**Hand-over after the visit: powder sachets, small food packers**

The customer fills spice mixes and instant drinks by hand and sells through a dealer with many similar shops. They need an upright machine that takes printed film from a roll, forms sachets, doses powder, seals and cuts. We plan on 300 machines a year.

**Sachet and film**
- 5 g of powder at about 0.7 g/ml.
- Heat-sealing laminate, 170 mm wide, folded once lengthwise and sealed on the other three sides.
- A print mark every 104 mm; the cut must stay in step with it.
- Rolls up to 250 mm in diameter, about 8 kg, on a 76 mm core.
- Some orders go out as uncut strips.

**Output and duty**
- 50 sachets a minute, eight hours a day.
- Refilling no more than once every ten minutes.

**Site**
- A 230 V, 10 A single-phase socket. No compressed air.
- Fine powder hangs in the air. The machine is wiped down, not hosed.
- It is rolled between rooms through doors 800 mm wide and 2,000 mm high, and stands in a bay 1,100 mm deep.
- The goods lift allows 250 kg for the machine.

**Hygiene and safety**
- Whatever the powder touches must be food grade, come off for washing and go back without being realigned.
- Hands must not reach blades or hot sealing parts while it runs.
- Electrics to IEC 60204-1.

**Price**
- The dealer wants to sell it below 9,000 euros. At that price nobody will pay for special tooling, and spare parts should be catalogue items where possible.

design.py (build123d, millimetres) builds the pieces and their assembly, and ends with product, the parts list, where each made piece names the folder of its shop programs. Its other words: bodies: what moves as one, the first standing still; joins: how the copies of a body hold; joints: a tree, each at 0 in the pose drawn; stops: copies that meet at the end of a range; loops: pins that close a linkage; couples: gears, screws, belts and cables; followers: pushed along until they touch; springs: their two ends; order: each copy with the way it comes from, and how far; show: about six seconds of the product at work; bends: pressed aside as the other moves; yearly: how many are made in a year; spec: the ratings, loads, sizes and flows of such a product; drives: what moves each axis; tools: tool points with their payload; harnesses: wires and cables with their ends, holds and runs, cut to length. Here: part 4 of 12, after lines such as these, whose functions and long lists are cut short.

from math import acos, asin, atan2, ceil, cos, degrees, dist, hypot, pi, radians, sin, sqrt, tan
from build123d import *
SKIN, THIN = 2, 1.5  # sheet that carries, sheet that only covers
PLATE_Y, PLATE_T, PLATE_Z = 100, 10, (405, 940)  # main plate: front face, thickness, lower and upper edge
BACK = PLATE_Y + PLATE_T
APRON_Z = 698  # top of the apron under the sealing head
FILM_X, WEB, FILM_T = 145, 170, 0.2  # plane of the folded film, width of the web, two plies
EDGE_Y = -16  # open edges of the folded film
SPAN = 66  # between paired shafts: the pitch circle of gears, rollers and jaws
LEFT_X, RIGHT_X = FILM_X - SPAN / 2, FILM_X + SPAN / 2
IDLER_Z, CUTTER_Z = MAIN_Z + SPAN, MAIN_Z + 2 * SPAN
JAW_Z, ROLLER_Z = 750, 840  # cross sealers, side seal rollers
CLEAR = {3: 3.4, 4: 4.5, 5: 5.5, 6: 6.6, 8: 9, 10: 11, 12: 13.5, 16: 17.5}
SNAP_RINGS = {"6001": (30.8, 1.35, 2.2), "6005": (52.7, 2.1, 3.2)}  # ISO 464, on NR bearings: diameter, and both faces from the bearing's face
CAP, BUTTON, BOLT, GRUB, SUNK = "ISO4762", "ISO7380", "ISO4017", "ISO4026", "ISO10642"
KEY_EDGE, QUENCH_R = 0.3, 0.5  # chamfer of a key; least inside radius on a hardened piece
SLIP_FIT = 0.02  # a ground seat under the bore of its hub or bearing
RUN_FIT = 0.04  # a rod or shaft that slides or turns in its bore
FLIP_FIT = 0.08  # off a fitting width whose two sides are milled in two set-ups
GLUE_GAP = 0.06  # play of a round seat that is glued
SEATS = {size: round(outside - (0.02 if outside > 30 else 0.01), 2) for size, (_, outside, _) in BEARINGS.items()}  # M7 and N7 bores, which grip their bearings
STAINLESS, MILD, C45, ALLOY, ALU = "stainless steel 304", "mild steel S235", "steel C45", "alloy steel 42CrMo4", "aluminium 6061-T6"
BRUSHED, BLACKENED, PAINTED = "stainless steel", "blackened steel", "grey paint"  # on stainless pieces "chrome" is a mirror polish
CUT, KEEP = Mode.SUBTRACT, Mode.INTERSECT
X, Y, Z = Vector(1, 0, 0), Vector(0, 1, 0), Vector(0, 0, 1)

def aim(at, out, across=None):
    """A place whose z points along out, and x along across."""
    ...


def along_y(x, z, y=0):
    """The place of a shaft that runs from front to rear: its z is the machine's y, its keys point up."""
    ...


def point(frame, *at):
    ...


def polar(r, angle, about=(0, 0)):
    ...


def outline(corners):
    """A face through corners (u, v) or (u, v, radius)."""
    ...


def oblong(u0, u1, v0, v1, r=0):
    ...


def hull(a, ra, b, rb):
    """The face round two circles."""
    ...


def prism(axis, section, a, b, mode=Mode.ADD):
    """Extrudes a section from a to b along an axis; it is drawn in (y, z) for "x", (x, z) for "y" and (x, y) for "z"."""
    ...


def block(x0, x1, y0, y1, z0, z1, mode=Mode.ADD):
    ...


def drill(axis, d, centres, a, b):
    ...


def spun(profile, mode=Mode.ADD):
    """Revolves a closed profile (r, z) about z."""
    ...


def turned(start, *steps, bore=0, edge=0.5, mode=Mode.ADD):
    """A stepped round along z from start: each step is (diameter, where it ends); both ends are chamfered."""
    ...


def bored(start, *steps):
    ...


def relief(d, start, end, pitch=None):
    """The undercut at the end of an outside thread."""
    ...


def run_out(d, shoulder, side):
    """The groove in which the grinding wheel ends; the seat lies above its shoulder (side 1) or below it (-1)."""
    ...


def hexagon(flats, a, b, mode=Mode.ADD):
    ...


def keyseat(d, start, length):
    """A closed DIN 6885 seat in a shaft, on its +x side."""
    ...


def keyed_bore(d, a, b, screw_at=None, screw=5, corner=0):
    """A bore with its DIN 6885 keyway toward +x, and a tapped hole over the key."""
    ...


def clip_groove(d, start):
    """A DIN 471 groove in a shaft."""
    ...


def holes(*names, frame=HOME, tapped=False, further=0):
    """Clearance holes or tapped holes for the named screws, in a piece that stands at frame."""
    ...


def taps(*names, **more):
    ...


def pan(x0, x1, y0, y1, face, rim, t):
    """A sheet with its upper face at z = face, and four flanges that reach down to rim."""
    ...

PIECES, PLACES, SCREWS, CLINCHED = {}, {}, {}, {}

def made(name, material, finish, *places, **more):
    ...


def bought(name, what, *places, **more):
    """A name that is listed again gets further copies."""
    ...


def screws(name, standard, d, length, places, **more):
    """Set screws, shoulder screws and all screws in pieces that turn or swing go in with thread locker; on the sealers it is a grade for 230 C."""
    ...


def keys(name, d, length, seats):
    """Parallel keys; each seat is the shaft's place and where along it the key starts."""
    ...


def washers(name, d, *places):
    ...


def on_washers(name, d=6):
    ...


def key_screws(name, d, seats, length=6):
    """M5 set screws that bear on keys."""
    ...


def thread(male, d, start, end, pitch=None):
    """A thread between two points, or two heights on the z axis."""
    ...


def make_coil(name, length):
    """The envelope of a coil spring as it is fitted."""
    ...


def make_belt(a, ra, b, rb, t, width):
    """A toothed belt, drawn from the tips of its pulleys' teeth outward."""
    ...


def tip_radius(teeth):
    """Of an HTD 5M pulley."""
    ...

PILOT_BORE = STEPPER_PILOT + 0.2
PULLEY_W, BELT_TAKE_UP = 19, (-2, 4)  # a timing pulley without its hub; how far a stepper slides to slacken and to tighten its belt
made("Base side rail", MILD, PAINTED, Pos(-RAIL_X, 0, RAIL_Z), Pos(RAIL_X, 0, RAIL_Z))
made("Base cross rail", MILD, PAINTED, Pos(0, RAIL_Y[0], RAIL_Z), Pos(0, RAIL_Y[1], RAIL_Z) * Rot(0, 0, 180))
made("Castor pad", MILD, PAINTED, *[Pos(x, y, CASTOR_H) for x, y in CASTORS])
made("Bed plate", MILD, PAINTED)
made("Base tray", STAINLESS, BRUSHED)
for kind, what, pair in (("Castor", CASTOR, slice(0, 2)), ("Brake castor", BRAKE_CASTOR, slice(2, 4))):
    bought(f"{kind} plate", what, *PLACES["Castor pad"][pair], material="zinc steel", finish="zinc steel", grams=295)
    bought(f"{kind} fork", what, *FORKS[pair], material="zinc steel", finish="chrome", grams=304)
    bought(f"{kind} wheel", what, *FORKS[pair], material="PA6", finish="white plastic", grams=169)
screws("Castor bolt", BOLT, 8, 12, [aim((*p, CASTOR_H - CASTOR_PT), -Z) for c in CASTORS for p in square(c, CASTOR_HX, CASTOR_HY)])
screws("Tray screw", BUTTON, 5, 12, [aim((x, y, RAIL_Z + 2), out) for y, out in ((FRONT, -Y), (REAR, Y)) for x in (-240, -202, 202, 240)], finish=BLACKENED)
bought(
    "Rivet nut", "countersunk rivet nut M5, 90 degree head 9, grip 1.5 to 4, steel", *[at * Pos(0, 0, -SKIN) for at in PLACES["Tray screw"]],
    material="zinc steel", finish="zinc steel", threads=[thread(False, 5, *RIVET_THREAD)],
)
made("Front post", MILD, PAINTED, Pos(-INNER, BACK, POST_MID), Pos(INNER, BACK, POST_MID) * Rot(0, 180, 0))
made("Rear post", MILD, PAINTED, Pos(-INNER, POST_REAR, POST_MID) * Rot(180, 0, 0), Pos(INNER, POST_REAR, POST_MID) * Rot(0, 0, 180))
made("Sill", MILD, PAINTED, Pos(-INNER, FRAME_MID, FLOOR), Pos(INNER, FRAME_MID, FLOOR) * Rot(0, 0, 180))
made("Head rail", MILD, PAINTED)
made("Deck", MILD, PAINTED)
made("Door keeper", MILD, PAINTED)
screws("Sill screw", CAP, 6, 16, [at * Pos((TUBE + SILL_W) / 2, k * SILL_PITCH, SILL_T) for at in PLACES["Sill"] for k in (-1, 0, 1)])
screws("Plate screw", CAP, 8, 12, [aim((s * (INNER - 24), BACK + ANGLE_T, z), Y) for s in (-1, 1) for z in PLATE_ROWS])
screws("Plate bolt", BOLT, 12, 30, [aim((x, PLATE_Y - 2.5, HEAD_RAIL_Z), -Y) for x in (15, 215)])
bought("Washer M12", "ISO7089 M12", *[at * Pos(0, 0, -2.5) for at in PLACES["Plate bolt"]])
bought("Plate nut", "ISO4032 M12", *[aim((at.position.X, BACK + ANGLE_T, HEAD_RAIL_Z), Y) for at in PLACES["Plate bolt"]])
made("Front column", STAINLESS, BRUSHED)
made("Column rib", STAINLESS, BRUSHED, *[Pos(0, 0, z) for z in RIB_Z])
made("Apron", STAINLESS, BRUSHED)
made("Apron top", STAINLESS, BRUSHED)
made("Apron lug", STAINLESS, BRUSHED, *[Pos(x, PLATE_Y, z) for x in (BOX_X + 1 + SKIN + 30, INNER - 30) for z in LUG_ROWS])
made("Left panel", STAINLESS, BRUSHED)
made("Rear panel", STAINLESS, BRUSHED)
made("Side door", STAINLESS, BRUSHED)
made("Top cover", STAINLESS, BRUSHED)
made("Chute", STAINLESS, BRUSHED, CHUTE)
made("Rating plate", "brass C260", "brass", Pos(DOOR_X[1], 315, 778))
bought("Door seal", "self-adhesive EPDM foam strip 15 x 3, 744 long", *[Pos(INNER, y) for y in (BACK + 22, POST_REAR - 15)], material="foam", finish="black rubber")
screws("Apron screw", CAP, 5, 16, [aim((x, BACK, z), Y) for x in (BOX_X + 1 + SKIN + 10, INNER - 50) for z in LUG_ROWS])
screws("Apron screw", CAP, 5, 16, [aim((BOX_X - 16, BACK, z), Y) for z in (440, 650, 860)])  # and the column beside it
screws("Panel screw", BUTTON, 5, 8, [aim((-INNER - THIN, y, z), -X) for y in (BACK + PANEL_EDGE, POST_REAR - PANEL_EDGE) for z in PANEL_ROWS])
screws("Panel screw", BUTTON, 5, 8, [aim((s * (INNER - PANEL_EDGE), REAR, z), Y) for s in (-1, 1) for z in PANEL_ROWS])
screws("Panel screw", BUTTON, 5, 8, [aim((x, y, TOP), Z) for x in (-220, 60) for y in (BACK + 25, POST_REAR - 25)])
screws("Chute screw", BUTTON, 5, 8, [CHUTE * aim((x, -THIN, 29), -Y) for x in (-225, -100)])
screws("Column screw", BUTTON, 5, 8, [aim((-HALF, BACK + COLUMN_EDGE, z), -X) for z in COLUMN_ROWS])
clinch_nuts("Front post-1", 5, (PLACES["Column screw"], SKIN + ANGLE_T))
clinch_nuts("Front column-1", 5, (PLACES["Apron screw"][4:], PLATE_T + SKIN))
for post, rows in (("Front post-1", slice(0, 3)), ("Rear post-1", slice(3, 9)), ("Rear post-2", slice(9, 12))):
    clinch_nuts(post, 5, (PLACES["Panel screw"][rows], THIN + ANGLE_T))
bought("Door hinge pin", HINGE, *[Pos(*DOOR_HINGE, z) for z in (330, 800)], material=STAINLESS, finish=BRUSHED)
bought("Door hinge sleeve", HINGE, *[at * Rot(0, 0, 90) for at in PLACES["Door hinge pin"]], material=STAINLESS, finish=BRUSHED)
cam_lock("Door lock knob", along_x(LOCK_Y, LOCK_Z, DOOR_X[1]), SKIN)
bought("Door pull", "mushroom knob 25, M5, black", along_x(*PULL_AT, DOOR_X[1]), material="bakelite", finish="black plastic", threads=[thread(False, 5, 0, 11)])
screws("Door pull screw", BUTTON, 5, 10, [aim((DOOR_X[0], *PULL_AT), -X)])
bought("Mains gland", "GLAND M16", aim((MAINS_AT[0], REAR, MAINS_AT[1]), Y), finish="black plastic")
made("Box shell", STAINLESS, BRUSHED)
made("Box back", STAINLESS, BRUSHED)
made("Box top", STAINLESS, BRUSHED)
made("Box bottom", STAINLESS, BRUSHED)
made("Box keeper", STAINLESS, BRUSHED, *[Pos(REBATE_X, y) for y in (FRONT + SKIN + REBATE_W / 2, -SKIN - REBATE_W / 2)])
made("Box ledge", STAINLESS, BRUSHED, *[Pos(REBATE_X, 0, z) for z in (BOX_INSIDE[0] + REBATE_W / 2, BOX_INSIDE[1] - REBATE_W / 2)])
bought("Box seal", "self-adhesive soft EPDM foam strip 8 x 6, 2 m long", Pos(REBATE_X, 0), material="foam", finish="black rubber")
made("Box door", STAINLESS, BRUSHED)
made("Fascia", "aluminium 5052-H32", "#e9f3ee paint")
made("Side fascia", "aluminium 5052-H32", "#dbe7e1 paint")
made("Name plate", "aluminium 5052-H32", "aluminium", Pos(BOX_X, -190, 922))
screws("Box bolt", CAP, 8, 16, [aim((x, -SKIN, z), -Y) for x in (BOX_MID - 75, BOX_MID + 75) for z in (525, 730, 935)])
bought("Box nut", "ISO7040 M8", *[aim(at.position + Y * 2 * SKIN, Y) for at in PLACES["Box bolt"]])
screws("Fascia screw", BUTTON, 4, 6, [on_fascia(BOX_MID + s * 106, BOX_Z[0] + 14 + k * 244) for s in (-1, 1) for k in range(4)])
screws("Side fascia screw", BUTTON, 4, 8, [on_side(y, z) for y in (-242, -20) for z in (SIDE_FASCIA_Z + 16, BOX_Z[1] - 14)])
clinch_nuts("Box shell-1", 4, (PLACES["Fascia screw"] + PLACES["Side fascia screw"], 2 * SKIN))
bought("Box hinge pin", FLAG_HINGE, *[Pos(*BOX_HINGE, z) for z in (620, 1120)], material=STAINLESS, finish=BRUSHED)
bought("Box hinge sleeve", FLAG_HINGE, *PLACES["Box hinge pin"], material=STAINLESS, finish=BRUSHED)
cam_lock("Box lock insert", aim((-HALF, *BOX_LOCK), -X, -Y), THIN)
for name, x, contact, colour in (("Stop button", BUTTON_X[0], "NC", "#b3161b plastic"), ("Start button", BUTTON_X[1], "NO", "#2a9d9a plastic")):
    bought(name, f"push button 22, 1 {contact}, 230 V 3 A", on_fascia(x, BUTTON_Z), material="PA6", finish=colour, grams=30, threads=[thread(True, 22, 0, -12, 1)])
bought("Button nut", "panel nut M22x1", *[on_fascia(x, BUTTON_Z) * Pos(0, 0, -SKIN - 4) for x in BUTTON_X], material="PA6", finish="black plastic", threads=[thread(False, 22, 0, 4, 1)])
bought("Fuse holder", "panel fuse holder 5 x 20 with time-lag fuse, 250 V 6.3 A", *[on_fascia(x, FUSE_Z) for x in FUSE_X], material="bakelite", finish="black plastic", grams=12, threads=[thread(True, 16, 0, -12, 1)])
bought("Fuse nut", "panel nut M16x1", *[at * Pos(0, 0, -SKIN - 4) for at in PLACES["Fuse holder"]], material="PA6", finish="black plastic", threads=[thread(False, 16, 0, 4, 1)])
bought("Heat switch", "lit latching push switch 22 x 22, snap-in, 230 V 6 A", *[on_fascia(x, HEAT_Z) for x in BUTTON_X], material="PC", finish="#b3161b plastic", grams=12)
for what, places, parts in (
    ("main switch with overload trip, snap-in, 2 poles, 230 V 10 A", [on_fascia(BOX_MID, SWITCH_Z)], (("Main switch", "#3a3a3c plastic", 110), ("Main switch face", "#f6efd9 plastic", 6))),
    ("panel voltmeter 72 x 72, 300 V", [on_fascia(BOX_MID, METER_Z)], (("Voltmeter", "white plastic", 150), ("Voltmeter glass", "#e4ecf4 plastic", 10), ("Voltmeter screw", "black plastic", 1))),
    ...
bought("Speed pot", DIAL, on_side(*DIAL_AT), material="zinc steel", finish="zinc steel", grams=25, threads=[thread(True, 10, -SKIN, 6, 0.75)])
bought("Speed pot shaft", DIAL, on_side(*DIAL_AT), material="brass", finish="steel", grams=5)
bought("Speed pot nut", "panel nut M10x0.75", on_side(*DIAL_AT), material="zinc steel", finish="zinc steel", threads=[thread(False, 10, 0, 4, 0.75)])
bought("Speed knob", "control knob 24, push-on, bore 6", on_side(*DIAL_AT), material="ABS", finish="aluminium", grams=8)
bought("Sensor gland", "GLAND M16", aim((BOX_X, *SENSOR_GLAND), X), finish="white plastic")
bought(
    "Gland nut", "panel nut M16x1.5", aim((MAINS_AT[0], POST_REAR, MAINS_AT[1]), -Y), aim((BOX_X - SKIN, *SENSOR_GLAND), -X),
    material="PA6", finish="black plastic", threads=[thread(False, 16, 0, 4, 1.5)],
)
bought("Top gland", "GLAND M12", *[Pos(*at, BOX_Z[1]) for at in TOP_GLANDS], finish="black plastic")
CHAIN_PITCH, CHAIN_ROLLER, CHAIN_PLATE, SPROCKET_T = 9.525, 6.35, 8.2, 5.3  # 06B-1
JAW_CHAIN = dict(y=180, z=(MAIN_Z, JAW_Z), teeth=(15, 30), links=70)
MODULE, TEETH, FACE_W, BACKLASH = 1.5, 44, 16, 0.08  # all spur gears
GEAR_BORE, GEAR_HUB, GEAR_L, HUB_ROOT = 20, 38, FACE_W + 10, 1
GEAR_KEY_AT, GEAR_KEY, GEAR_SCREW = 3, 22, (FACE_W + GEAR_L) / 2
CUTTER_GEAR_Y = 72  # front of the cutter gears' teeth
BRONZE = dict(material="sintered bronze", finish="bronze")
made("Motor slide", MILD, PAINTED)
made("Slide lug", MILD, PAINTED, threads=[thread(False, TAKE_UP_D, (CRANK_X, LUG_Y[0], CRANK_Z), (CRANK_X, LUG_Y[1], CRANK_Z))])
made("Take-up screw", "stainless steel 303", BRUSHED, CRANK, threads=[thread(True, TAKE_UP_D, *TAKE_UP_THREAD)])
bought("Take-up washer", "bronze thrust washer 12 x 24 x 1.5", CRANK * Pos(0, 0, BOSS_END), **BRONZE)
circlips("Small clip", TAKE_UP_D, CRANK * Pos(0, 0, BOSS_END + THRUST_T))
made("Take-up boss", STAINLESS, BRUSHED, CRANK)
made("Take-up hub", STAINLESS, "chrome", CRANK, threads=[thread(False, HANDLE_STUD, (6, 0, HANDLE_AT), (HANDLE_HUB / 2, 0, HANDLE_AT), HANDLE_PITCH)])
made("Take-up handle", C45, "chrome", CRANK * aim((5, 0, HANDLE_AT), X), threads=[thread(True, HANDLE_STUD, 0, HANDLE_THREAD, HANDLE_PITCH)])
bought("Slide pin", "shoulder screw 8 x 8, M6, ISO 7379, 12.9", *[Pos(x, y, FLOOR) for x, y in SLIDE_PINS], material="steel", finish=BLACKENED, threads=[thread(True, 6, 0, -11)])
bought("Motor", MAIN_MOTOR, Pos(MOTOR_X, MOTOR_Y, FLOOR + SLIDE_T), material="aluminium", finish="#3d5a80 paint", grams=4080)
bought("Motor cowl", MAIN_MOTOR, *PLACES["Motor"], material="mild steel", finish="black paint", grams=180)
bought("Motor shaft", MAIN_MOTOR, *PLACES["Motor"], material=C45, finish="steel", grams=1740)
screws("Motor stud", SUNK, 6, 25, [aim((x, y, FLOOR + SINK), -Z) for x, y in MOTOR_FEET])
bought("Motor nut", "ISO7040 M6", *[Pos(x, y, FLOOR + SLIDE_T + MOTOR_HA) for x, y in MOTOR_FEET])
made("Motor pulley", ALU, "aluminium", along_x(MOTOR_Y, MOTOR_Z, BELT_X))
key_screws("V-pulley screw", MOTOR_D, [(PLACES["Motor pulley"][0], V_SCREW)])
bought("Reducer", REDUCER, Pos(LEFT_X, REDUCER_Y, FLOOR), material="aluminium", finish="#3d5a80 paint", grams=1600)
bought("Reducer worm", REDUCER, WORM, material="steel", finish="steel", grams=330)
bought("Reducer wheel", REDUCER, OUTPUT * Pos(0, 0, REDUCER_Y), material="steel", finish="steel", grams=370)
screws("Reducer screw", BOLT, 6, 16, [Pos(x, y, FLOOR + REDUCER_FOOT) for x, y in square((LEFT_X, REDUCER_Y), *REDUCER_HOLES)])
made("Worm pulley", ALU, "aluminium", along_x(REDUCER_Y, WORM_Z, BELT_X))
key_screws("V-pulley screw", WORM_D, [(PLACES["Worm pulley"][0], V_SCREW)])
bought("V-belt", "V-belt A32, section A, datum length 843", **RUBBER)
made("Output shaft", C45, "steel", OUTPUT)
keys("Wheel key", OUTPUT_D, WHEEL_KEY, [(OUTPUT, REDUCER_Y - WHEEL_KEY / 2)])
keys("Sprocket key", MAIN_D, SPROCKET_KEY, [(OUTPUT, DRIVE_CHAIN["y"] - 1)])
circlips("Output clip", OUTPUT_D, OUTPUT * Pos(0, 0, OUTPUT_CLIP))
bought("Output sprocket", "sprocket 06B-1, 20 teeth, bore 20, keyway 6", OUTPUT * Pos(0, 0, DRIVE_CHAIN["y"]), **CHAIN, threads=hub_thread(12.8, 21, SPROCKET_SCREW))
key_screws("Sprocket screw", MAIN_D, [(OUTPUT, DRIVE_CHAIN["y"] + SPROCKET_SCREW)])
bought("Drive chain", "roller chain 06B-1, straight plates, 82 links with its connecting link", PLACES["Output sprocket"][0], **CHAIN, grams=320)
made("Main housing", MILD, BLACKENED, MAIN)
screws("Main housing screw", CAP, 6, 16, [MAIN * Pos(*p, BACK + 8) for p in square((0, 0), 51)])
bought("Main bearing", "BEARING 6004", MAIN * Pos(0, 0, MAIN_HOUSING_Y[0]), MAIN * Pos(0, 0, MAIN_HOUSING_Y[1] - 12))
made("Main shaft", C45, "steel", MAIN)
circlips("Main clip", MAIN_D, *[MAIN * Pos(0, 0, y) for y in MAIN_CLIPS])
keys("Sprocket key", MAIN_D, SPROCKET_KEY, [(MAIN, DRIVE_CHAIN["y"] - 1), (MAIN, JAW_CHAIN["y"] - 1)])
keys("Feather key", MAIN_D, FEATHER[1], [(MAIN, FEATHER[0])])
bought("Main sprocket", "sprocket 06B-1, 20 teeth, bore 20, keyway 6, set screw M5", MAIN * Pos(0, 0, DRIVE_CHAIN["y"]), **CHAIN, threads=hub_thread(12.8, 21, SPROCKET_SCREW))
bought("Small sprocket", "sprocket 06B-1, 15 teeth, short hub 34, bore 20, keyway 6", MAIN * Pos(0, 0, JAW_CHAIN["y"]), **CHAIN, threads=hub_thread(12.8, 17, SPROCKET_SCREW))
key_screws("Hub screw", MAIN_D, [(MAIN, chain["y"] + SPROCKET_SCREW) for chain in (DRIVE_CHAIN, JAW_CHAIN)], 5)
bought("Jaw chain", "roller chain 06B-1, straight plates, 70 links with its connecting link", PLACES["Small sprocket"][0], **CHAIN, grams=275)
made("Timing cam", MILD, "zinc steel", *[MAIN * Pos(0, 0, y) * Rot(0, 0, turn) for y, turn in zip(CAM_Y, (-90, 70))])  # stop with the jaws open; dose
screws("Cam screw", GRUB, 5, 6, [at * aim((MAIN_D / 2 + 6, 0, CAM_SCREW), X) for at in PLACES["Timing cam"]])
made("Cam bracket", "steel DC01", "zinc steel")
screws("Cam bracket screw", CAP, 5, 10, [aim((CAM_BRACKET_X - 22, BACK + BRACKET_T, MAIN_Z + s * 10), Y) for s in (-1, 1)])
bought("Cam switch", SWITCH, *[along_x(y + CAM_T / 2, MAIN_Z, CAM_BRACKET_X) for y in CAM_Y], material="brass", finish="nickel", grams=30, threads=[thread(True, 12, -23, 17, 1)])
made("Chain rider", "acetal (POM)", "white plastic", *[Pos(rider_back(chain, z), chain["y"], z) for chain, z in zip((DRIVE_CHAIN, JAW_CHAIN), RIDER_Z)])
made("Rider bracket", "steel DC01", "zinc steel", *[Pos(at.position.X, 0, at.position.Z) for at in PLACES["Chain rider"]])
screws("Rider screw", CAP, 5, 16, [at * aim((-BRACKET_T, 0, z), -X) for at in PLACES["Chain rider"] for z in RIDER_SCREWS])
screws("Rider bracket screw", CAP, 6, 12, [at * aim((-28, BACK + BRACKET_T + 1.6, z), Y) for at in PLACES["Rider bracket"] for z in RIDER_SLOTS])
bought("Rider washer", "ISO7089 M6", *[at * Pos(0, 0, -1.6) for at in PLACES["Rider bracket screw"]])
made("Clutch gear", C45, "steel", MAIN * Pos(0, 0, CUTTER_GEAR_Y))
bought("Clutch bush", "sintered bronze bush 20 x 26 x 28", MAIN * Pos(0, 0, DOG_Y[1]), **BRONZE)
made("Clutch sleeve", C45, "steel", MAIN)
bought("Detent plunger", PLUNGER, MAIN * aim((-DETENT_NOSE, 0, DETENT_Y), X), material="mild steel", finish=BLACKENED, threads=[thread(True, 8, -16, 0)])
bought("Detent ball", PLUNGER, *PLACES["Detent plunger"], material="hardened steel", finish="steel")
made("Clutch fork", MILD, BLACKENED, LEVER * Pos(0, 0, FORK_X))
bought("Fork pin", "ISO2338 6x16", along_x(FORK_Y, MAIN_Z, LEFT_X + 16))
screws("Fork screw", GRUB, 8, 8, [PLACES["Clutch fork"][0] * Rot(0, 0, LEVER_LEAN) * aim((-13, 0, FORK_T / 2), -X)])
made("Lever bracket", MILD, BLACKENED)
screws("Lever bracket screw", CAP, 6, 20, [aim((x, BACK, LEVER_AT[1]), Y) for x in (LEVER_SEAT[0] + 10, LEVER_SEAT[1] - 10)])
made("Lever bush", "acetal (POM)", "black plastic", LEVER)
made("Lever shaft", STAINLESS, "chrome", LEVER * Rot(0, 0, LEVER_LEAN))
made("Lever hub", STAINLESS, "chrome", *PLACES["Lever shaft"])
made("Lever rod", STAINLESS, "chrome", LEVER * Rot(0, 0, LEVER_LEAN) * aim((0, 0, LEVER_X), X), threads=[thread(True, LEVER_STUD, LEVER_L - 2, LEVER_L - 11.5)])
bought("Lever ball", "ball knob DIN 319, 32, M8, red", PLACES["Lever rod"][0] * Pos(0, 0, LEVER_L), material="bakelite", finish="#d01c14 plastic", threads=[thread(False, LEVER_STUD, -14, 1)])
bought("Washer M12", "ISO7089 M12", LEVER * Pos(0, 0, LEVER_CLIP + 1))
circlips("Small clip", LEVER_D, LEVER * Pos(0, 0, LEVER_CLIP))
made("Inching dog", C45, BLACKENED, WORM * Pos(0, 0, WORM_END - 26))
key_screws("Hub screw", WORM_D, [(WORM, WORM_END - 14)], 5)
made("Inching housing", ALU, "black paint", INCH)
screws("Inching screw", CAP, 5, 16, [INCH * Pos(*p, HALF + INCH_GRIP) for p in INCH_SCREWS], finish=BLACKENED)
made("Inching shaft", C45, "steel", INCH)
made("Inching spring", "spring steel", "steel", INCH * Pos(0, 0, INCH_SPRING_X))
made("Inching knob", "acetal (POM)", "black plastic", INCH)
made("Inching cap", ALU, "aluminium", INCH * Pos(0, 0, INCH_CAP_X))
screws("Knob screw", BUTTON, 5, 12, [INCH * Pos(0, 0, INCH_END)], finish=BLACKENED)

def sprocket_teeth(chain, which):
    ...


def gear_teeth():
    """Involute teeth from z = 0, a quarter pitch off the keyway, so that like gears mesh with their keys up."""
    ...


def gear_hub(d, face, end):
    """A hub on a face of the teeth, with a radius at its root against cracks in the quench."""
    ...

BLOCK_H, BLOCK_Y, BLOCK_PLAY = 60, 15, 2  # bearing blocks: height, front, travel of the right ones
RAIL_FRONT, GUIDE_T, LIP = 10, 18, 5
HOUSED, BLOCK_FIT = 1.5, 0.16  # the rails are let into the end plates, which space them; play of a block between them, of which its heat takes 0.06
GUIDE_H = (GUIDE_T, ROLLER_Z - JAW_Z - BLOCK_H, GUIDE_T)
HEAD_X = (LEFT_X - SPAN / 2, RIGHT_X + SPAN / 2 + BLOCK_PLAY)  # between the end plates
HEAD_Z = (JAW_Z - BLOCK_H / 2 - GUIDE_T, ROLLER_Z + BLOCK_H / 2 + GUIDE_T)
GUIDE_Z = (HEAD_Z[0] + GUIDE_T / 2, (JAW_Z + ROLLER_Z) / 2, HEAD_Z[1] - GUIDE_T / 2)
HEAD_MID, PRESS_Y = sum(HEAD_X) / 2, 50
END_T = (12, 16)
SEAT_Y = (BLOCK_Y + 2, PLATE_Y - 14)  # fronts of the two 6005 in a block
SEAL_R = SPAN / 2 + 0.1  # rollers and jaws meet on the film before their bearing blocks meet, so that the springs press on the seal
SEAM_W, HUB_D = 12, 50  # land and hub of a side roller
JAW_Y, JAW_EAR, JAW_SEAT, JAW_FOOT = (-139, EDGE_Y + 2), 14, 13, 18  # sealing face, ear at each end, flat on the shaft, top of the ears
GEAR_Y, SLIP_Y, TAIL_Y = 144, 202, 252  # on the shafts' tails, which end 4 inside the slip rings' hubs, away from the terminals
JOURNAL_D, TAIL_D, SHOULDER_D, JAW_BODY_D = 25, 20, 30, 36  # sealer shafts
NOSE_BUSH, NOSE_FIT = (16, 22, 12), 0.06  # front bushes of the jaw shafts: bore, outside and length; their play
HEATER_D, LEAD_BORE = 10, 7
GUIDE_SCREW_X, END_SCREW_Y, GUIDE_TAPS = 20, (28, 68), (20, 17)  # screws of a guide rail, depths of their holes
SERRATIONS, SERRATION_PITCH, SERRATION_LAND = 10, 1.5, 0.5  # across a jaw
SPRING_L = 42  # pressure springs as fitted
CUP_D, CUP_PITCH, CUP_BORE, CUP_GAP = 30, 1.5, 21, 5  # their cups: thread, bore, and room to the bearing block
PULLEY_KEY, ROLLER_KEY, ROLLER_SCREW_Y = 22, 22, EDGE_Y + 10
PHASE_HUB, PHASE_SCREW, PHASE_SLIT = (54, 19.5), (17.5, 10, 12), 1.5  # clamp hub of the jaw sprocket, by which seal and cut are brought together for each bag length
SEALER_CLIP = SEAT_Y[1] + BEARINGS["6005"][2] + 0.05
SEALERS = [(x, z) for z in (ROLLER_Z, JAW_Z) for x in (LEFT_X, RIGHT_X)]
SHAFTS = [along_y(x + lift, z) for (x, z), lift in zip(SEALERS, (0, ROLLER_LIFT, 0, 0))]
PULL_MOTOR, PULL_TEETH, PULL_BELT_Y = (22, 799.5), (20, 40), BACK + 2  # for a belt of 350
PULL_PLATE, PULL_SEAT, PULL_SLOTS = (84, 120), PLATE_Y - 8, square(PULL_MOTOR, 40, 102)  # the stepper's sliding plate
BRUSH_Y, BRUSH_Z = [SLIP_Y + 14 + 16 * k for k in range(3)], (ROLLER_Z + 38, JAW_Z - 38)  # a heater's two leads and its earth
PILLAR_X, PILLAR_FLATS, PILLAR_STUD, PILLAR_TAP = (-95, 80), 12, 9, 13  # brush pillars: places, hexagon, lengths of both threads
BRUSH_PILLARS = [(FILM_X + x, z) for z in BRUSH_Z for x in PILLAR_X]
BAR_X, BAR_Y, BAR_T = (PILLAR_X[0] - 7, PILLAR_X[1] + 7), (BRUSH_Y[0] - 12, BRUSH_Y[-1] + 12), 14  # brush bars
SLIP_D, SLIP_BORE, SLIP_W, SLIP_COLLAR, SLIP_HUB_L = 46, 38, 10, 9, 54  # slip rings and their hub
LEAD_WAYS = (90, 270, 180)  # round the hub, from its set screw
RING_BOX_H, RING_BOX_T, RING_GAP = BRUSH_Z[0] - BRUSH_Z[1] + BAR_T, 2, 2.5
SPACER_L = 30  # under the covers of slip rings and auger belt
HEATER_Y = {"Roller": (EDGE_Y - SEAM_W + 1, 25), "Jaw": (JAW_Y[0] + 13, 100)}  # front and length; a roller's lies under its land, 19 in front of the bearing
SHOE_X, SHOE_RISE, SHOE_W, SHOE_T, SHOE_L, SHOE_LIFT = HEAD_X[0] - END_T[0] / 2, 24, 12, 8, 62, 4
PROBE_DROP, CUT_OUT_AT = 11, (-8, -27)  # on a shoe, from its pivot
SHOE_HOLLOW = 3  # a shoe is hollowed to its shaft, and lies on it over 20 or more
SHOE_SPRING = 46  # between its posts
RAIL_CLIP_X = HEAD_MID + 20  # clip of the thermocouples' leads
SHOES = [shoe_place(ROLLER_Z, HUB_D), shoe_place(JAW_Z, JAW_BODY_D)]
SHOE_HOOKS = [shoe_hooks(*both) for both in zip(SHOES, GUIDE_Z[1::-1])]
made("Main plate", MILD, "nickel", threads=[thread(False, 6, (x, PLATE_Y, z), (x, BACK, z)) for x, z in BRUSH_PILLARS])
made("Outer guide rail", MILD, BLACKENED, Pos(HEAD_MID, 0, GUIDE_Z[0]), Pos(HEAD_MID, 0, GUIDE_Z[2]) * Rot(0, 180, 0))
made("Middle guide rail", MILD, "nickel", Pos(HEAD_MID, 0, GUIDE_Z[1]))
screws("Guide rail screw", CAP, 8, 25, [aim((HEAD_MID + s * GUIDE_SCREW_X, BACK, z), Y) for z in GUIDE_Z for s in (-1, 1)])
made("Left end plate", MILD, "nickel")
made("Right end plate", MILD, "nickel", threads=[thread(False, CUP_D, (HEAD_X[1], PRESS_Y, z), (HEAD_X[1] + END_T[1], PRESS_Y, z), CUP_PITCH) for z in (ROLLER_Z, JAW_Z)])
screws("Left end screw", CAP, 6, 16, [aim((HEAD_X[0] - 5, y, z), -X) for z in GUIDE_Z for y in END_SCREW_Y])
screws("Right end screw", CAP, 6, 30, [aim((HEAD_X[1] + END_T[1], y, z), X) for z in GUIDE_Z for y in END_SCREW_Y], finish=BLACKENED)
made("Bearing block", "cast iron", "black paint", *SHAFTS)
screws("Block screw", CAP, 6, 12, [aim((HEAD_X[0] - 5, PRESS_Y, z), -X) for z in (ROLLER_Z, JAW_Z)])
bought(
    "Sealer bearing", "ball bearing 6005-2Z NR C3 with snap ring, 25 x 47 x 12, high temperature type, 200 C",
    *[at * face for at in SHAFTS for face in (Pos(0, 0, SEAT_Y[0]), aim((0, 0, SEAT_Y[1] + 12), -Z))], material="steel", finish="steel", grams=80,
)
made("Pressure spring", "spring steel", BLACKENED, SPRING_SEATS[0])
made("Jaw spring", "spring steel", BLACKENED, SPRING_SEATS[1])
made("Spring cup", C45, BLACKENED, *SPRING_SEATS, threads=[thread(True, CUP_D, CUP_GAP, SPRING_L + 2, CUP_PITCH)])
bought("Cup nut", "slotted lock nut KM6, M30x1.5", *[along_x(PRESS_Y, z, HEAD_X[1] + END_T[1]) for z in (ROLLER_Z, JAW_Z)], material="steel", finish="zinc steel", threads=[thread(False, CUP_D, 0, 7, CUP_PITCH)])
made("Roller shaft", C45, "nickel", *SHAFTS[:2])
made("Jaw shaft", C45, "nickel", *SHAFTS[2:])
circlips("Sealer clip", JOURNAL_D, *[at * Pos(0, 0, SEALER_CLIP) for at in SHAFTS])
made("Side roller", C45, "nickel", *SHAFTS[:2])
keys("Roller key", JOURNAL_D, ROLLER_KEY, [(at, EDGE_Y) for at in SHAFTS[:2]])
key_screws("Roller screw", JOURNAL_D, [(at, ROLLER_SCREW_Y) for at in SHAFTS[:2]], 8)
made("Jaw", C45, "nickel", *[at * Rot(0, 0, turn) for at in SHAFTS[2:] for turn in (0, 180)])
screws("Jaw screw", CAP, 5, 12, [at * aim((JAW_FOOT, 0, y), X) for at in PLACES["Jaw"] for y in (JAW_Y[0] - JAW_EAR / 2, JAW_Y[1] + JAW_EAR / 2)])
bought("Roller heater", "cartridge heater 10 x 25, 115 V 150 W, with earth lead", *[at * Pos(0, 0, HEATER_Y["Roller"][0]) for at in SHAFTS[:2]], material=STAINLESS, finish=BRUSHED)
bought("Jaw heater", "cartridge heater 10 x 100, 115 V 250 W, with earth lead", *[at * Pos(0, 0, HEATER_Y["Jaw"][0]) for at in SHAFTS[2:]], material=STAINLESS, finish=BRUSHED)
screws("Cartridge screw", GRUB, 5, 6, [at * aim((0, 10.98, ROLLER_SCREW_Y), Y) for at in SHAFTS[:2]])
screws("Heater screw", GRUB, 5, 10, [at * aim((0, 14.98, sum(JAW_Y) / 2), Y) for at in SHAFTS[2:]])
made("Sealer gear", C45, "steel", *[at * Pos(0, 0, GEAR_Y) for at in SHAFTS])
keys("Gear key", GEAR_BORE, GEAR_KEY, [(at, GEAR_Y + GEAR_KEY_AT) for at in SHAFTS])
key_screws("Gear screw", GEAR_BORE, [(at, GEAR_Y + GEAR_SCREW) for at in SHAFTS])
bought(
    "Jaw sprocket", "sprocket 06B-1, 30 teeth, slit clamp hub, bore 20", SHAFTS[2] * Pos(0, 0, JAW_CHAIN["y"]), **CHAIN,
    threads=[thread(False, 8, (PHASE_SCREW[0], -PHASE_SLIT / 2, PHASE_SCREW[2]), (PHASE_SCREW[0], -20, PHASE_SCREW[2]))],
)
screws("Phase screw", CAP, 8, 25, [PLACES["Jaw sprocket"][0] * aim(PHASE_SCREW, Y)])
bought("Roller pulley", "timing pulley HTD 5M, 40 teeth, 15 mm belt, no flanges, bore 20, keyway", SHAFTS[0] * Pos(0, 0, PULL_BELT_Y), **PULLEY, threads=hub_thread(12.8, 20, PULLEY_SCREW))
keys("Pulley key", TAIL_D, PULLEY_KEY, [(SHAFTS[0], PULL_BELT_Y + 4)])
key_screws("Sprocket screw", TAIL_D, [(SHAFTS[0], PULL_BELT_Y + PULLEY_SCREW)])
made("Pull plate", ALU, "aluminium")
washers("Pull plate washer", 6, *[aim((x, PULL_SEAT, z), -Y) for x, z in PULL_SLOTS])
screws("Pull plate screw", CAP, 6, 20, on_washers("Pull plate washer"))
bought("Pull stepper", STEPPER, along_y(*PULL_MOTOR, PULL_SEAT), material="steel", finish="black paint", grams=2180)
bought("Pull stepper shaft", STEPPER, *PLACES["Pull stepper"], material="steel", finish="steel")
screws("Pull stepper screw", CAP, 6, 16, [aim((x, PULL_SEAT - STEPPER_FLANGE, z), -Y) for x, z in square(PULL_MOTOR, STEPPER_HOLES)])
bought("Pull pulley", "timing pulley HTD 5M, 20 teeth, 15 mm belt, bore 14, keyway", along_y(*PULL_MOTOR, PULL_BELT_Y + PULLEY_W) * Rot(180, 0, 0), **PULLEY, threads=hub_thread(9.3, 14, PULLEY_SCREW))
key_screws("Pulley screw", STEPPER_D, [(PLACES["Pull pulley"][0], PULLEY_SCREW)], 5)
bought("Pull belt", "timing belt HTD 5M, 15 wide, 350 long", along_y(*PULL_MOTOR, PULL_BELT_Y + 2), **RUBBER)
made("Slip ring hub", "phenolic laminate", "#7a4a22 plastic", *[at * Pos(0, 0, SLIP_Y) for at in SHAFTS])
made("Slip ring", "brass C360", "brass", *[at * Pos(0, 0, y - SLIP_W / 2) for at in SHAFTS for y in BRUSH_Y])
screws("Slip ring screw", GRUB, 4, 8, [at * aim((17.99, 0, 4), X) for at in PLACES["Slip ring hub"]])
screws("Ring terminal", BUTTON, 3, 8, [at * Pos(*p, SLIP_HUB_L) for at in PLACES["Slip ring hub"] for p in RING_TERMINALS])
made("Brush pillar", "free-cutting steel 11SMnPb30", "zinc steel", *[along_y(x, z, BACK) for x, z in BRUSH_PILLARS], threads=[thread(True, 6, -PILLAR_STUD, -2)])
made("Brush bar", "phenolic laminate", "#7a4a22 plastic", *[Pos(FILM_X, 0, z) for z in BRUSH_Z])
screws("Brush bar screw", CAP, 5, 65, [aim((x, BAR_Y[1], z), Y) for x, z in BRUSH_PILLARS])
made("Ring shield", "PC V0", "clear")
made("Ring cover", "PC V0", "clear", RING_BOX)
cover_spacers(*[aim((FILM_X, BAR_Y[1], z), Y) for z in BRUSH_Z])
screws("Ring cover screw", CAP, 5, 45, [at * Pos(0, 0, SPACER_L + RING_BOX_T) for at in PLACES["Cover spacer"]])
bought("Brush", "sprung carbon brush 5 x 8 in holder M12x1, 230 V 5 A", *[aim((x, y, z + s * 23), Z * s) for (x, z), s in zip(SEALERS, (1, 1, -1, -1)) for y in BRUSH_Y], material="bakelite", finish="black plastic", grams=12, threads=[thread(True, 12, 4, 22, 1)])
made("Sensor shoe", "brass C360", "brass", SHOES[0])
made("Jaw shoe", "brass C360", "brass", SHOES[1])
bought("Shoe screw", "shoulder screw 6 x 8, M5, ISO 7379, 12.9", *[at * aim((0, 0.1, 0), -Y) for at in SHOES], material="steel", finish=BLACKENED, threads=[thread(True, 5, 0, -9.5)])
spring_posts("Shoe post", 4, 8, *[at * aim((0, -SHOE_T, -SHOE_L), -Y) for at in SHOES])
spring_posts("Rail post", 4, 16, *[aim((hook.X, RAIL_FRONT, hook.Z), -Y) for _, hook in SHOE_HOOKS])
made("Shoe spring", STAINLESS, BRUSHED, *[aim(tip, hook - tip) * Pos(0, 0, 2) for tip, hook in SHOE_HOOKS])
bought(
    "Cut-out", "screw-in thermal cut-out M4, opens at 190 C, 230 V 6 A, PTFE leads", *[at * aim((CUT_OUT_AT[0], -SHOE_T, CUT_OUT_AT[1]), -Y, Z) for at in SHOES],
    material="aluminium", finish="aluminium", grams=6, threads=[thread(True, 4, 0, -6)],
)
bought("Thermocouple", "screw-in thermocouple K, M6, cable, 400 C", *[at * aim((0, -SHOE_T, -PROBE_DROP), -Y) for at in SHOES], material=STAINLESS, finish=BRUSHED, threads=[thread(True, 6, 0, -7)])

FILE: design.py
def guide_rail(height, lips, *fronts, fit=0):
    """fronts: where its front is tapped, for a spring's post or a cable clip."""
    half = (HEAD_X[1] - HEAD_X[0]) / 2
    block(-half - HOUSED, half + HOUSED, RAIL_FRONT, PLATE_Y, (fit - height) / 2, (height - fit) / 2)
    block(-half, half, RAIL_FRONT, BLOCK_Y - 0.05, -height / 2 - LIP * (lips - 1), height / 2 + LIP)
    drill("y", 8, [(s * GUIDE_SCREW_X, 0) for s in (-1, 1)], PLATE_Y - GUIDE_TAPS[0], PLATE_Y)
    drill("y", 4, [(x - HEAD_MID, 0) for x in fronts], RAIL_FRONT, RAIL_FRONT + 8)
    for s in (-1, 1):
        drill("x", 6, [(y, 0) for y in END_SCREW_Y], s * (half + HOUSED), s * (half - GUIDE_TAPS[1]))


def make_outer_guide_rail():
    with BuildPart() as rail:
        guide_rail(GUIDE_T, 1, SHOE_HOOKS[1][1].X, RAIL_CLIP_X)
    return rail.part


def make_middle_guide_rail():
    with BuildPart() as rail:
        guide_rail(GUIDE_H[1], 2, SHOE_HOOKS[0][1].X, fit=FLIP_FIT)
    return rail.part


def rail_housings(x0, x1):
    for z, height in zip(GUIDE_Z, GUIDE_H):
        block(x0, x1, RAIL_FRONT, PLATE_Y, z - (height + RUN_FIT) / 2, z + (height + RUN_FIT) / 2, CUT)


def make_left_end_plate():
    x0, x1 = HEAD_X[0] - END_T[0], HEAD_X[0]
    with BuildPart() as plate:
        block(x0, x1, RAIL_FRONT, PLATE_Y, *HEAD_Z)
        rail_housings(x1 - HOUSED, x1)
        holes("Left end screw", "Block screw")
        drill("x", 11, [(at.position.Y, at.position.Z) for at in PLACES["Left end screw"] + PLACES["Block screw"]], x0, x1 - 5)
        drill("y", 5, [(SHOE_X, at.position.Z) for at in SHOES], RAIL_FRONT, RAIL_FRONT + 12)
    return plate.part

def make_right_end_plate():
    x0, x1 = HEAD_X[1], HEAD_X[1] + END_T[1]
    with BuildPart() as plate:
        block(x0, x1, RAIL_FRONT, PLATE_Y, *HEAD_Z)
        drill("x", 30, [(PRESS_Y, z) for z in (ROLLER_Z, JAW_Z)], x0, x1)
        rail_housings(x0, x0 + HOUSED)
        holes("Right end screw")
    return plate.part


def make_bearing_block():
    with BuildPart() as body:
        prism("z", oblong((BLOCK_FIT - BLOCK_H) / 2, (BLOCK_H - BLOCK_FIT) / 2, -SPAN / 2, SPAN / 2), BLOCK_Y, PLATE_Y - 0.05)
        ring = SNAP_RINGS["6005"][2]
        bored(BLOCK_Y, (54, SEAT_Y[0] + ring), (SEATS["6005"], SEAT_Y[1] + 12 - ring), (54, PLATE_Y))  # housing seat 6005
        taps("Block screw", frame=SHAFTS[0])
    return body.part


def make_pressure_spring():
    return make_coil("Pressure spring", SPRING_L)  # 450 N


def make_jaw_spring():
    return make_coil("Jaw spring", SPRING_L)  # 250 N behind the band; the nose springs give 270 N in front of it


def make_spring_cup():
    with BuildPart() as cup:
        turned(CUP_GAP, (CUP_D, SPRING_L + 6), edge=1)
        hexagon(19, SPRING_L + 6, SPRING_L + 16)
        bored(CUP_GAP, (CUP_BORE, SPRING_L))
    return cup.part


def make_cup_nut():
    with BuildPart() as nut:
        turned(0, (45, 7), bore=CUP_D, edge=1)
        with PolarLocations(22.5, 4):
            Box(4, 5, 20, mode=CUT)
    return nut.part


def sealer_shaft(front, nose, heater):
    """The nose, two 6005 seats, the tail for gear and slip rings, the heater's bore and the way of its leads. The seats are g6: the shaft runs hotter than its bearings."""
    turned(front, *nose, (SHOULDER_D, SEAT_Y[0]), (JOURNAL_D - SLIP_FIT, PULL_BELT_Y), (TAIL_D - SLIP_FIT, TAIL_Y))
    run_out(JOURNAL_D, SEAT_Y[0], 1)
    run_out(TAIL_D, PULL_BELT_Y, 1)
    bored(front, (HEATER_D, sum(heater)), (LEAD_BORE, TAIL_Y))
    clip_groove(JOURNAL_D, SEALER_CLIP)
    keyseat(TAIL_D, GEAR_Y + GEAR_KEY_AT, GEAR_KEY)


def make_roller_shaft():
    with BuildPart() as shaft:
        sealer_shaft(EDGE_Y - SEAM_W, [(JOURNAL_D - SLIP_FIT, RAIL_FRONT - 1)], HEATER_Y["Roller"])
        keyseat(TAIL_D, PULL_BELT_Y + 4, PULLEY_KEY)
        run_out(JOURNAL_D, RAIL_FRONT - 1, -1)
        keyseat(JOURNAL_D, EDGE_Y, ROLLER_KEY)
        drill("y", 5, [(0, ROLLER_SCREW_Y)], 0, 20)
    return shaft.part


def make_jaw_shaft():
    front, end = JAW_Y[0] - JAW_EAR, JAW_Y[1] + JAW_EAR
    with BuildPart() as shaft:
        sealer_shaft(NOSE_Y[0] - 0.5, [(NOSE_BUSH[0] - NOSE_FIT, front), (JAW_BODY_D, RAIL_FRONT + 2)], HEATER_Y["Jaw"])
        for s in (-1, 1):
            block(s * JAW_SEAT, s * 20, -20, 20, front, end, CUT)
        drill("x", 5, [(0, front + JAW_EAR / 2), (0, end - JAW_EAR / 2)], -20, 20)
        drill("y", 5, [(0, sum(JAW_Y) / 2)], 0, 20)
    return shaft.part


def make_side_roller():
    front = EDGE_Y - SEAM_W
    grooves = [p for k in range(1, 8) for p in ((SEAL_R, front + 1.5 * k - 0.5), (SEAL_R - 0.5, front + 1.5 * k), (SEAL_R, front + 1.5 * k + 0.5))]
    with BuildPart() as roller:
        spun([(0, front), (SEAL_R - 0.5, front), (SEAL_R, front + 0.5), *grooves, (SEAL_R, EDGE_Y), (HUB_D / 2, EDGE_Y), (HUB_D / 2, RAIL_FRONT - 1), (0, RAIL_FRONT - 1)])
        keyed_bore(JOURNAL_D, front, RAIL_FRONT, ROLLER_SCREW_Y)
    return roller.part


def jaw_serrations():
    """The section of the sealing face: lands, and 90 degree vees between them. They lie a quarter pitch off the middle, so that like jaws mesh, and just meet without film."""
    points = []
    for k in range(SERRATIONS + 1):
        across = (k - SERRATIONS / 2 + 1 / 4) * SERRATION_PITCH
        points += [(sqrt(SEAL_R**2 - v**2), v) for v in (across - SERRATION_LAND / 2, across + SERRATION_LAND / 2)]
    section = points[:1]
    for (u0, v0), (u1, v1) in zip(points[1::2], points[2::2]):
        section += [(u0, v0), ((u0 + u1 + v0 - v1) / 2, (v0 + v1 + u0 - u1) / 2), (u1, v1)]
    return section + points[-1:]


def make_jaw():
    serrations = jaw_serrations()
    with BuildPart() as jaw:
        block(JAW_SEAT, JAW_FOOT, -11, 11, JAW_Y[0] - JAW_EAR, JAW_Y[1] + JAW_EAR)
        prism("z", [(JAW_FOOT, serrations[0][1]), *serrations, (JAW_FOOT, serrations[-1][1])], *JAW_Y)
        drill("x", CLEAR[5], [(0, JAW_Y[0] - JAW_EAR / 2), (0, JAW_Y[1] + JAW_EAR / 2)], JAW_SEAT, JAW_FOOT)
    return jaw.part


def make_heater(length):
    with BuildPart() as heater:
        turned(0, (HEATER_D - RUN_FIT, length))
    return heater.part


def make_sealer_gear():
    with BuildPart() as gear:
        gear_teeth()
        gear_hub(GEAR_HUB, FACE_W, GEAR_L)
        keyed_bore(GEAR_BORE, 0, GEAR_L, GEAR_SCREW, corner=QUENCH_R)
    return gear.part


def make_jaw_sprocket():
    (d, end), (x, seat, z), foot = PHASE_HUB, PHASE_SCREW, SPROCKET_T / 2
    with BuildPart() as sprocket:
        sprocket_teeth(JAW_CHAIN, 1)
        turned(foot, (d, end), edge=0)
        bored(-foot, (TAIL_D, end))
        block(-TAIL_D / 4, d, -d, d, foot, foot + PHASE_SLIT, CUT)
        block(0, d, -PHASE_SLIT / 2, PHASE_SLIT / 2, foot, end, CUT)
        block(x - 7, d, seat, d, foot, end, CUT)
        drill("y", CLEAR[8], [(x, z)], 0, seat)
        drill("y", 8, [(x, z)], -d, 0)
    return sprocket.part


def make_pull_plate():
    """It slides on the main plate, away from the head, to tighten the belt."""
    (x, z), (w, h) = PULL_MOTOR, PULL_PLATE
    with BuildPart() as plate:
        prism("y", oblong(x - w / 2, x + w / 2, z - h / 2, z + h / 2, 5), PULL_SEAT, PLATE_Y)
        drill("y", PILOT_BORE, [PULL_MOTOR], PULL_SEAT, PLATE_Y)  # NEMA 34 mount
        taps("Pull stepper screw")
        for u, v in PULL_SLOTS:
            prism("y", hull((u + BELT_TAKE_UP[0], v), CLEAR[6] / 2, (u + BELT_TAKE_UP[1], v), CLEAR[6] / 2), PULL_SEAT, PLATE_Y, CUT)
    return plate.part


def make_pull_belt():
    return make_belt((0, 0), tip_radius(PULL_TEETH[0]), (ROLLER_Z - PULL_MOTOR[1], LEFT_X - PULL_MOTOR[0]), tip_radius(PULL_TEETH[1]), 1.7, 15)


def make_slip_ring_hub():
    with BuildPart() as hub:
        turned(0, (42, SLIP_COLLAR), (SLIP_BORE - GLUE_GAP, SLIP_HUB_L), bore=TAIL_D)
        drill("x", 4, [(0, 4)], 0, 21)
        taps("Ring terminal", frame=PLACES["Slip ring hub"][0])
        for turn in LEAD_WAYS:  # the heater's leads come back to the rings in these
            prism("z", Rot(0, 0, turn) * outline(oblong(15, 20, -2, 2)), SLIP_COLLAR, SLIP_HUB_L, CUT)
    return hub.part


def make_slip_ring():
    with BuildPart() as ring:
        turned(0, (SLIP_D, SLIP_W), bore=SLIP_BORE)
    return ring.part


def make_brush_pillar():
    length = BAR_Y[0] - RING_BOX_T - BACK
    with BuildPart() as pillar:
        turned(-PILLAR_STUD, (6, 0), edge=0.7)
        relief(6, -2, 0)
        hexagon(PILLAR_FLATS, 0, length)
        bored(length - PILLAR_TAP, (5, length))
    return pillar.part


def make_brush_bar():
    with BuildPart() as bar:
        block(*BAR_X, *BAR_Y, -BAR_T / 2, BAR_T / 2)
        drill("z", 12, [(s * SPAN / 2, y) for s in (-1, 1) for y in BRUSH_Y], -BAR_T / 2, BAR_T / 2)
        drill("y", CLEAR[5], [(x, 0) for x in PILLAR_X], *BAR_Y)
        taps("Ring cover screw", frame=PLACES["Brush bar"][0])
    return bar.part


def make_ring_shield():
    faces = (BAR_Y[0] - RING_BOX_T, BAR_Y[0])
    with BuildPart() as shield:
        prism("y", oblong(FILM_X + BAR_X[0], FILM_X + BAR_X[1], BRUSH_Z[1] - BAR_T / 2, BRUSH_Z[0] + BAR_T / 2, 2), *faces)
        drill("y", SLIP_D + 2 * RING_GAP, SEALERS, *faces)
        drill("y", CLEAR[5], BRUSH_PILLARS, *faces)
    return shield.part


def make_ring_cover():
    over, rim = RING_GAP + RING_BOX_T, BAR_Y[0] - BAR_Y[1] - RING_BOX_T
    half = RING_BOX_H / 2 + over
    with BuildPart() as cover:
        pan(BAR_X[0] - over, BAR_X[1] + over, -half, half, SPACER_L + RING_BOX_T, rim, RING_BOX_T)
        block(BAR_X[0] - RING_GAP, BAR_X[1] + RING_GAP, -half, half, rim, -RING_GAP, CUT)  # top and bottom end short of the brush holders
        drill("z", CLEAR[5], [(0, s * (RING_BOX_H - BAR_T) / 2) for s in (-1, 1)], SPACER_L, SPACER_L + RING_BOX_T)
    return cover.part


def make_brush():
    with BuildPart() as brush:
        block(-2.5, 2.5, -4, 4, 0, 4)
        turned(4, (12, 22), (14, 30))
        block(-2.4, 2.4, -0.4, 0.4, 30, 38)
    return brush.part


def hollowed_shoe(place, z, d):
    (u, v), r = CUT_OUT_AT, SHOE_W / 2
    shaft = point(place.inverse(), LEFT_X, 0, z)
    with BuildPart() as shoe:
        prism("y", [(r + SHOE_HOLLOW, r, 5), (-r, r, 5), (u - 9, v, 20), (-r, -SHOE_L - r, 5), (r + SHOE_HOLLOW, -SHOE_L - r, 5)], -SHOE_T, 0)
        drill("y", d, [(shaft.X, shaft.Z)], -SHOE_T, 0)
        drill("y", 6.1, [(0, 0)], -SHOE_T, 0)
        drill("y", 6, [(0, -PROBE_DROP)], -SHOE_T, 0)
        drill("y", 4, [CUT_OUT_AT, (0, -SHOE_L)], -SHOE_T, 0)
    return shoe.part


def make_sensor_shoe():
    return hollowed_shoe(SHOES[0], ROLLER_Z, HUB_D)


def make_jaw_shoe():
    return hollowed_shoe(SHOES[1], JAW_Z, JAW_BODY_D)


def make_shoe_spring():
    return make_coil("Shoe spring", SHOE_SPRING - 4)


def make_cut_out():
    with BuildPart() as switch:
        turned(-6, (4, 1))
        hexagon(13, 0, 7)
    return switch.part


def make_thermocouple():
    with BuildPart() as probe:
        turned(-7, (6, 0), (4.5, 12))
        hexagon(8, 0, 4)
    return probe.part


# ================================================================ cutter and guard
GUARD_Y, GUARD_X, GUARD_Z, GUARD_REAR, GUARD_SPLAY = -180, (-33, 181), (611, 801), -50, (40, 25)
GUARD_STEP = (-7, APRON_Z)
GUARD_SLOT, GUARD_FLOOR = 32, (LEFT_X + 12, GUARD_Z[0] - 3.5)  # way of the sachets through its roof; right edge and underside of its floor
CUTTER_PLATE_Y = (GUARD_Y + THIN, GUARD_Y + THIN + 12)

KNIFE_X, KNIFE_Z = (160, 190, 202), (632, CUTTER_Z - 5, 688)  # knife bar: inside, upstand, outside; bottom, seat, top
TIE_AT, TIE_D = (20, 655), 20
CUTTER_D, CUTTER_NECK, CUTTER_JOURNAL, CUTTER_FLOAT = 32, 22, 17, 0.3  # cutter shaft, and its end play
BLADE_Y, BLADE_T, BLADE_R, BLADE_GAP = (-142, -12), 5, 42, 0.01  # a sachet 26 thick passes between shaft and fixed edge; the jack screws bring the edges to a kiss
BLADE_BACK, SHEAR, BAND_Y = -2, 1.5, EDGE_Y - WEB / 4  # shoulder behind the rotary blade; slope of the fixed one, about the band's middle, for a scissor cut
KNIFE = Pos(0, BAND_Y, CUTTER_Z) * Rot(SHEAR, 0, 0) * Pos(0, -BAND_Y, -CUTTER_Z)
RAMP_FOOT, RAMP_SLOPE = (LEFT_X + BLADE_R + 2.5, CUTTER_Z + 2.5), 60  # lead-in over the fixed blade
BLADE_BEVEL, BLADE_LAND = 40, 0.02  # of both cutting edges
BEVEL_W = (BLADE_T - BLADE_LAND) / tan(radians(BLADE_BEVEL))
BLADE_SCREWS = [sum(BLADE_Y) / 2 + k * 45 for k in (-1, 0, 1)]
FLANGE_HOLES, FLANGE_T = [polar(30, t) for t in (60, 180, 300)], 8
FLANGE_SPIGOT = (42, 3)  # centres a flange in its plate
IDLER_BORE = 22  # seat of the idler's bush
VENT_AT, VENT_STEP = (76, 747), (21.6, 12.4)
TERMINAL_AT = (240, 676)
# The noses of the jaw shafts run in a fixed block and a slide, which two springs draw together: with the spring behind, they press on the middle of the band
NOSE_Y, NOSE_X, NOSE_H = (CUTTER_PLATE_Y[1], CUTTER_PLATE_Y[1] + NOSE_BUSH[2]), (LEFT_X - 20, RIGHT_X + 15), 56
NOSE_TIES, NOSE_SPRING_L = [(sum(NOSE_Y) / 2, JAW_Z + s * 20) for s in (-1, 1)], 22
NOSE_FEET = [(LEFT_X + s * 12, APRON_Z - 10) for s in (-1, 1)]
BAG_L = pi * SEAL_R  # film from one cross seal to the next: 104
CUTTER_LAG = round(TEETH * ((JAW_Z - CUTTER_Z) / BAG_L - 3 / 4 + asin(BLADE_T / 2 / BLADE_R) / 2 / pi))  # teeth by which the gear is set back, so that the cut halves the seal
CUTTER, IDLER = along_y(LEFT_X, CUTTER_Z) * Rot(0, 0, -360 * CUTTER_LAG / TEETH), along_y(LEFT_X, IDLER_Z)

made("Cutter shaft", C45, "nickel", CUTTER)
made("Cutter flange", MILD, "#23292c paint", aim((LEFT_X, CUTTER_PLATE_Y[0], CUTTER_Z), -Y, Z), along_y(LEFT_X, CUTTER_Z, BACK))
bought("Cutter bearing", "BEARING 6003", *PLACES["Cutter flange"])
screws("Flange screw", BUTTON, 6, 16, [at * Pos(*p, FLANGE_T) for at in PLACES["Cutter flange"] for p in FLANGE_HOLES])
made("Cutter gear", C45, "steel", CUTTER * Pos(0, 0, CUTTER_GEAR_Y), folder="sealer_gear")
keys("Gear key", GEAR_BORE, GEAR_KEY, [(CUTTER, CUTTER_GEAR_Y + GEAR_KEY_AT)])
key_screws("Gear screw", GEAR_BORE, [(CUTTER, CUTTER_GEAR_Y + GEAR_SCREW)])
made("Idler gear", C45, "steel", IDLER * Pos(0, 0, CUTTER_GEAR_Y))
bought("Idler bush", "sintered bronze bush 16 x 22 x 30", IDLER * Pos(0, 0, PLATE_Y - 30.1), **BRONZE)
bought("Idler pin", "shoulder screw 16 x 30, M12, ISO 7379, 12.9", aim((LEFT_X, PLATE_Y, IDLER_Z), -Y), material="steel", finish=BLACKENED, threads=[thread(True, 12, 0, -18)])
bought("Idler nut", "ISO4035 M12", IDLER * Pos(0, 0, BACK))
made("Rotary blade", "tool steel O1", "steel", CUTTER)
screws("Rotary blade screw", BUTTON, 5, 12, [CUTTER * aim((6, BLADE_T / 2, y), Y) for y in BLADE_SCREWS])
made("Knife bar", MILD, "nickel")
made("Fixed blade", "tool steel O1", "steel", KNIFE)
screws("Fixed blade screw", CAP, 5, 16, [KNIFE * Pos(KNIFE_X[0] + 14, y, CUTTER_Z) for y in BLADE_SCREWS])
screws("Jack screw", CAP, 4, 20, [KNIFE * aim((KNIFE_X[1] - 4 + 20, y, CUTTER_Z - BLADE_T / 2), X) for y in BLADE_SCREWS[::2]], finish=BLACKENED)
made("Knife ramp", STAINLESS, BRUSHED)
screws("Ramp screw", BUTTON, 4, 8, [Pos(sum(KNIFE_X[1:]) / 2, y, KNIFE_Z[2] + THIN) for y in BLADE_SCREWS[::2]])
made("Tie rod", MILD, "nickel", along_y(*TIE_AT))
BAR_ENDS = [TIE_AT, (KNIFE_X[0] + 11, KNIFE_Z[0] + 10), (KNIFE_X[2] - 12, KNIFE_Z[0] + 10)]
screws("Cutter bar screw", CAP, 8, 25, [aim((x, BACK, z), Y) for x, z in BAR_ENDS])
made("Cutter plate", MILD, "nickel")  # steel, so that it grows with the blades
screws("Cutter plate screw", CAP, 6, 16, [aim((x, CUTTER_PLATE_Y[1] - 5, z), -Y) for x, z in BAR_ENDS])
made("Nose block", MILD, "nickel")
screws("Nose block screw", CAP, 6, 16, [aim((x, CUTTER_PLATE_Y[1] - 5, z), -Y) for x, z in NOSE_FEET])
made("Nose slide", MILD, "nickel")
bought("Nose bush", "graphite-plugged bronze bush 16 x 22 x 12, 300 C", *[at * Pos(0, 0, NOSE_Y[0]) for at in SHAFTS[2:]], material="bronze CuAl10", finish="bronze")
made("Nose spring", "spring steel", BLACKENED, *[aim((NOSE_X[0], *at), -X) for at in NOSE_TIES])
washers("Nose washer", 6, *[at * Pos(0, 0, NOSE_SPRING_L) for at in PLACES["Nose spring"]])
screws("Nose screw", CAP, 6, 90, on_washers("Nose washer"))
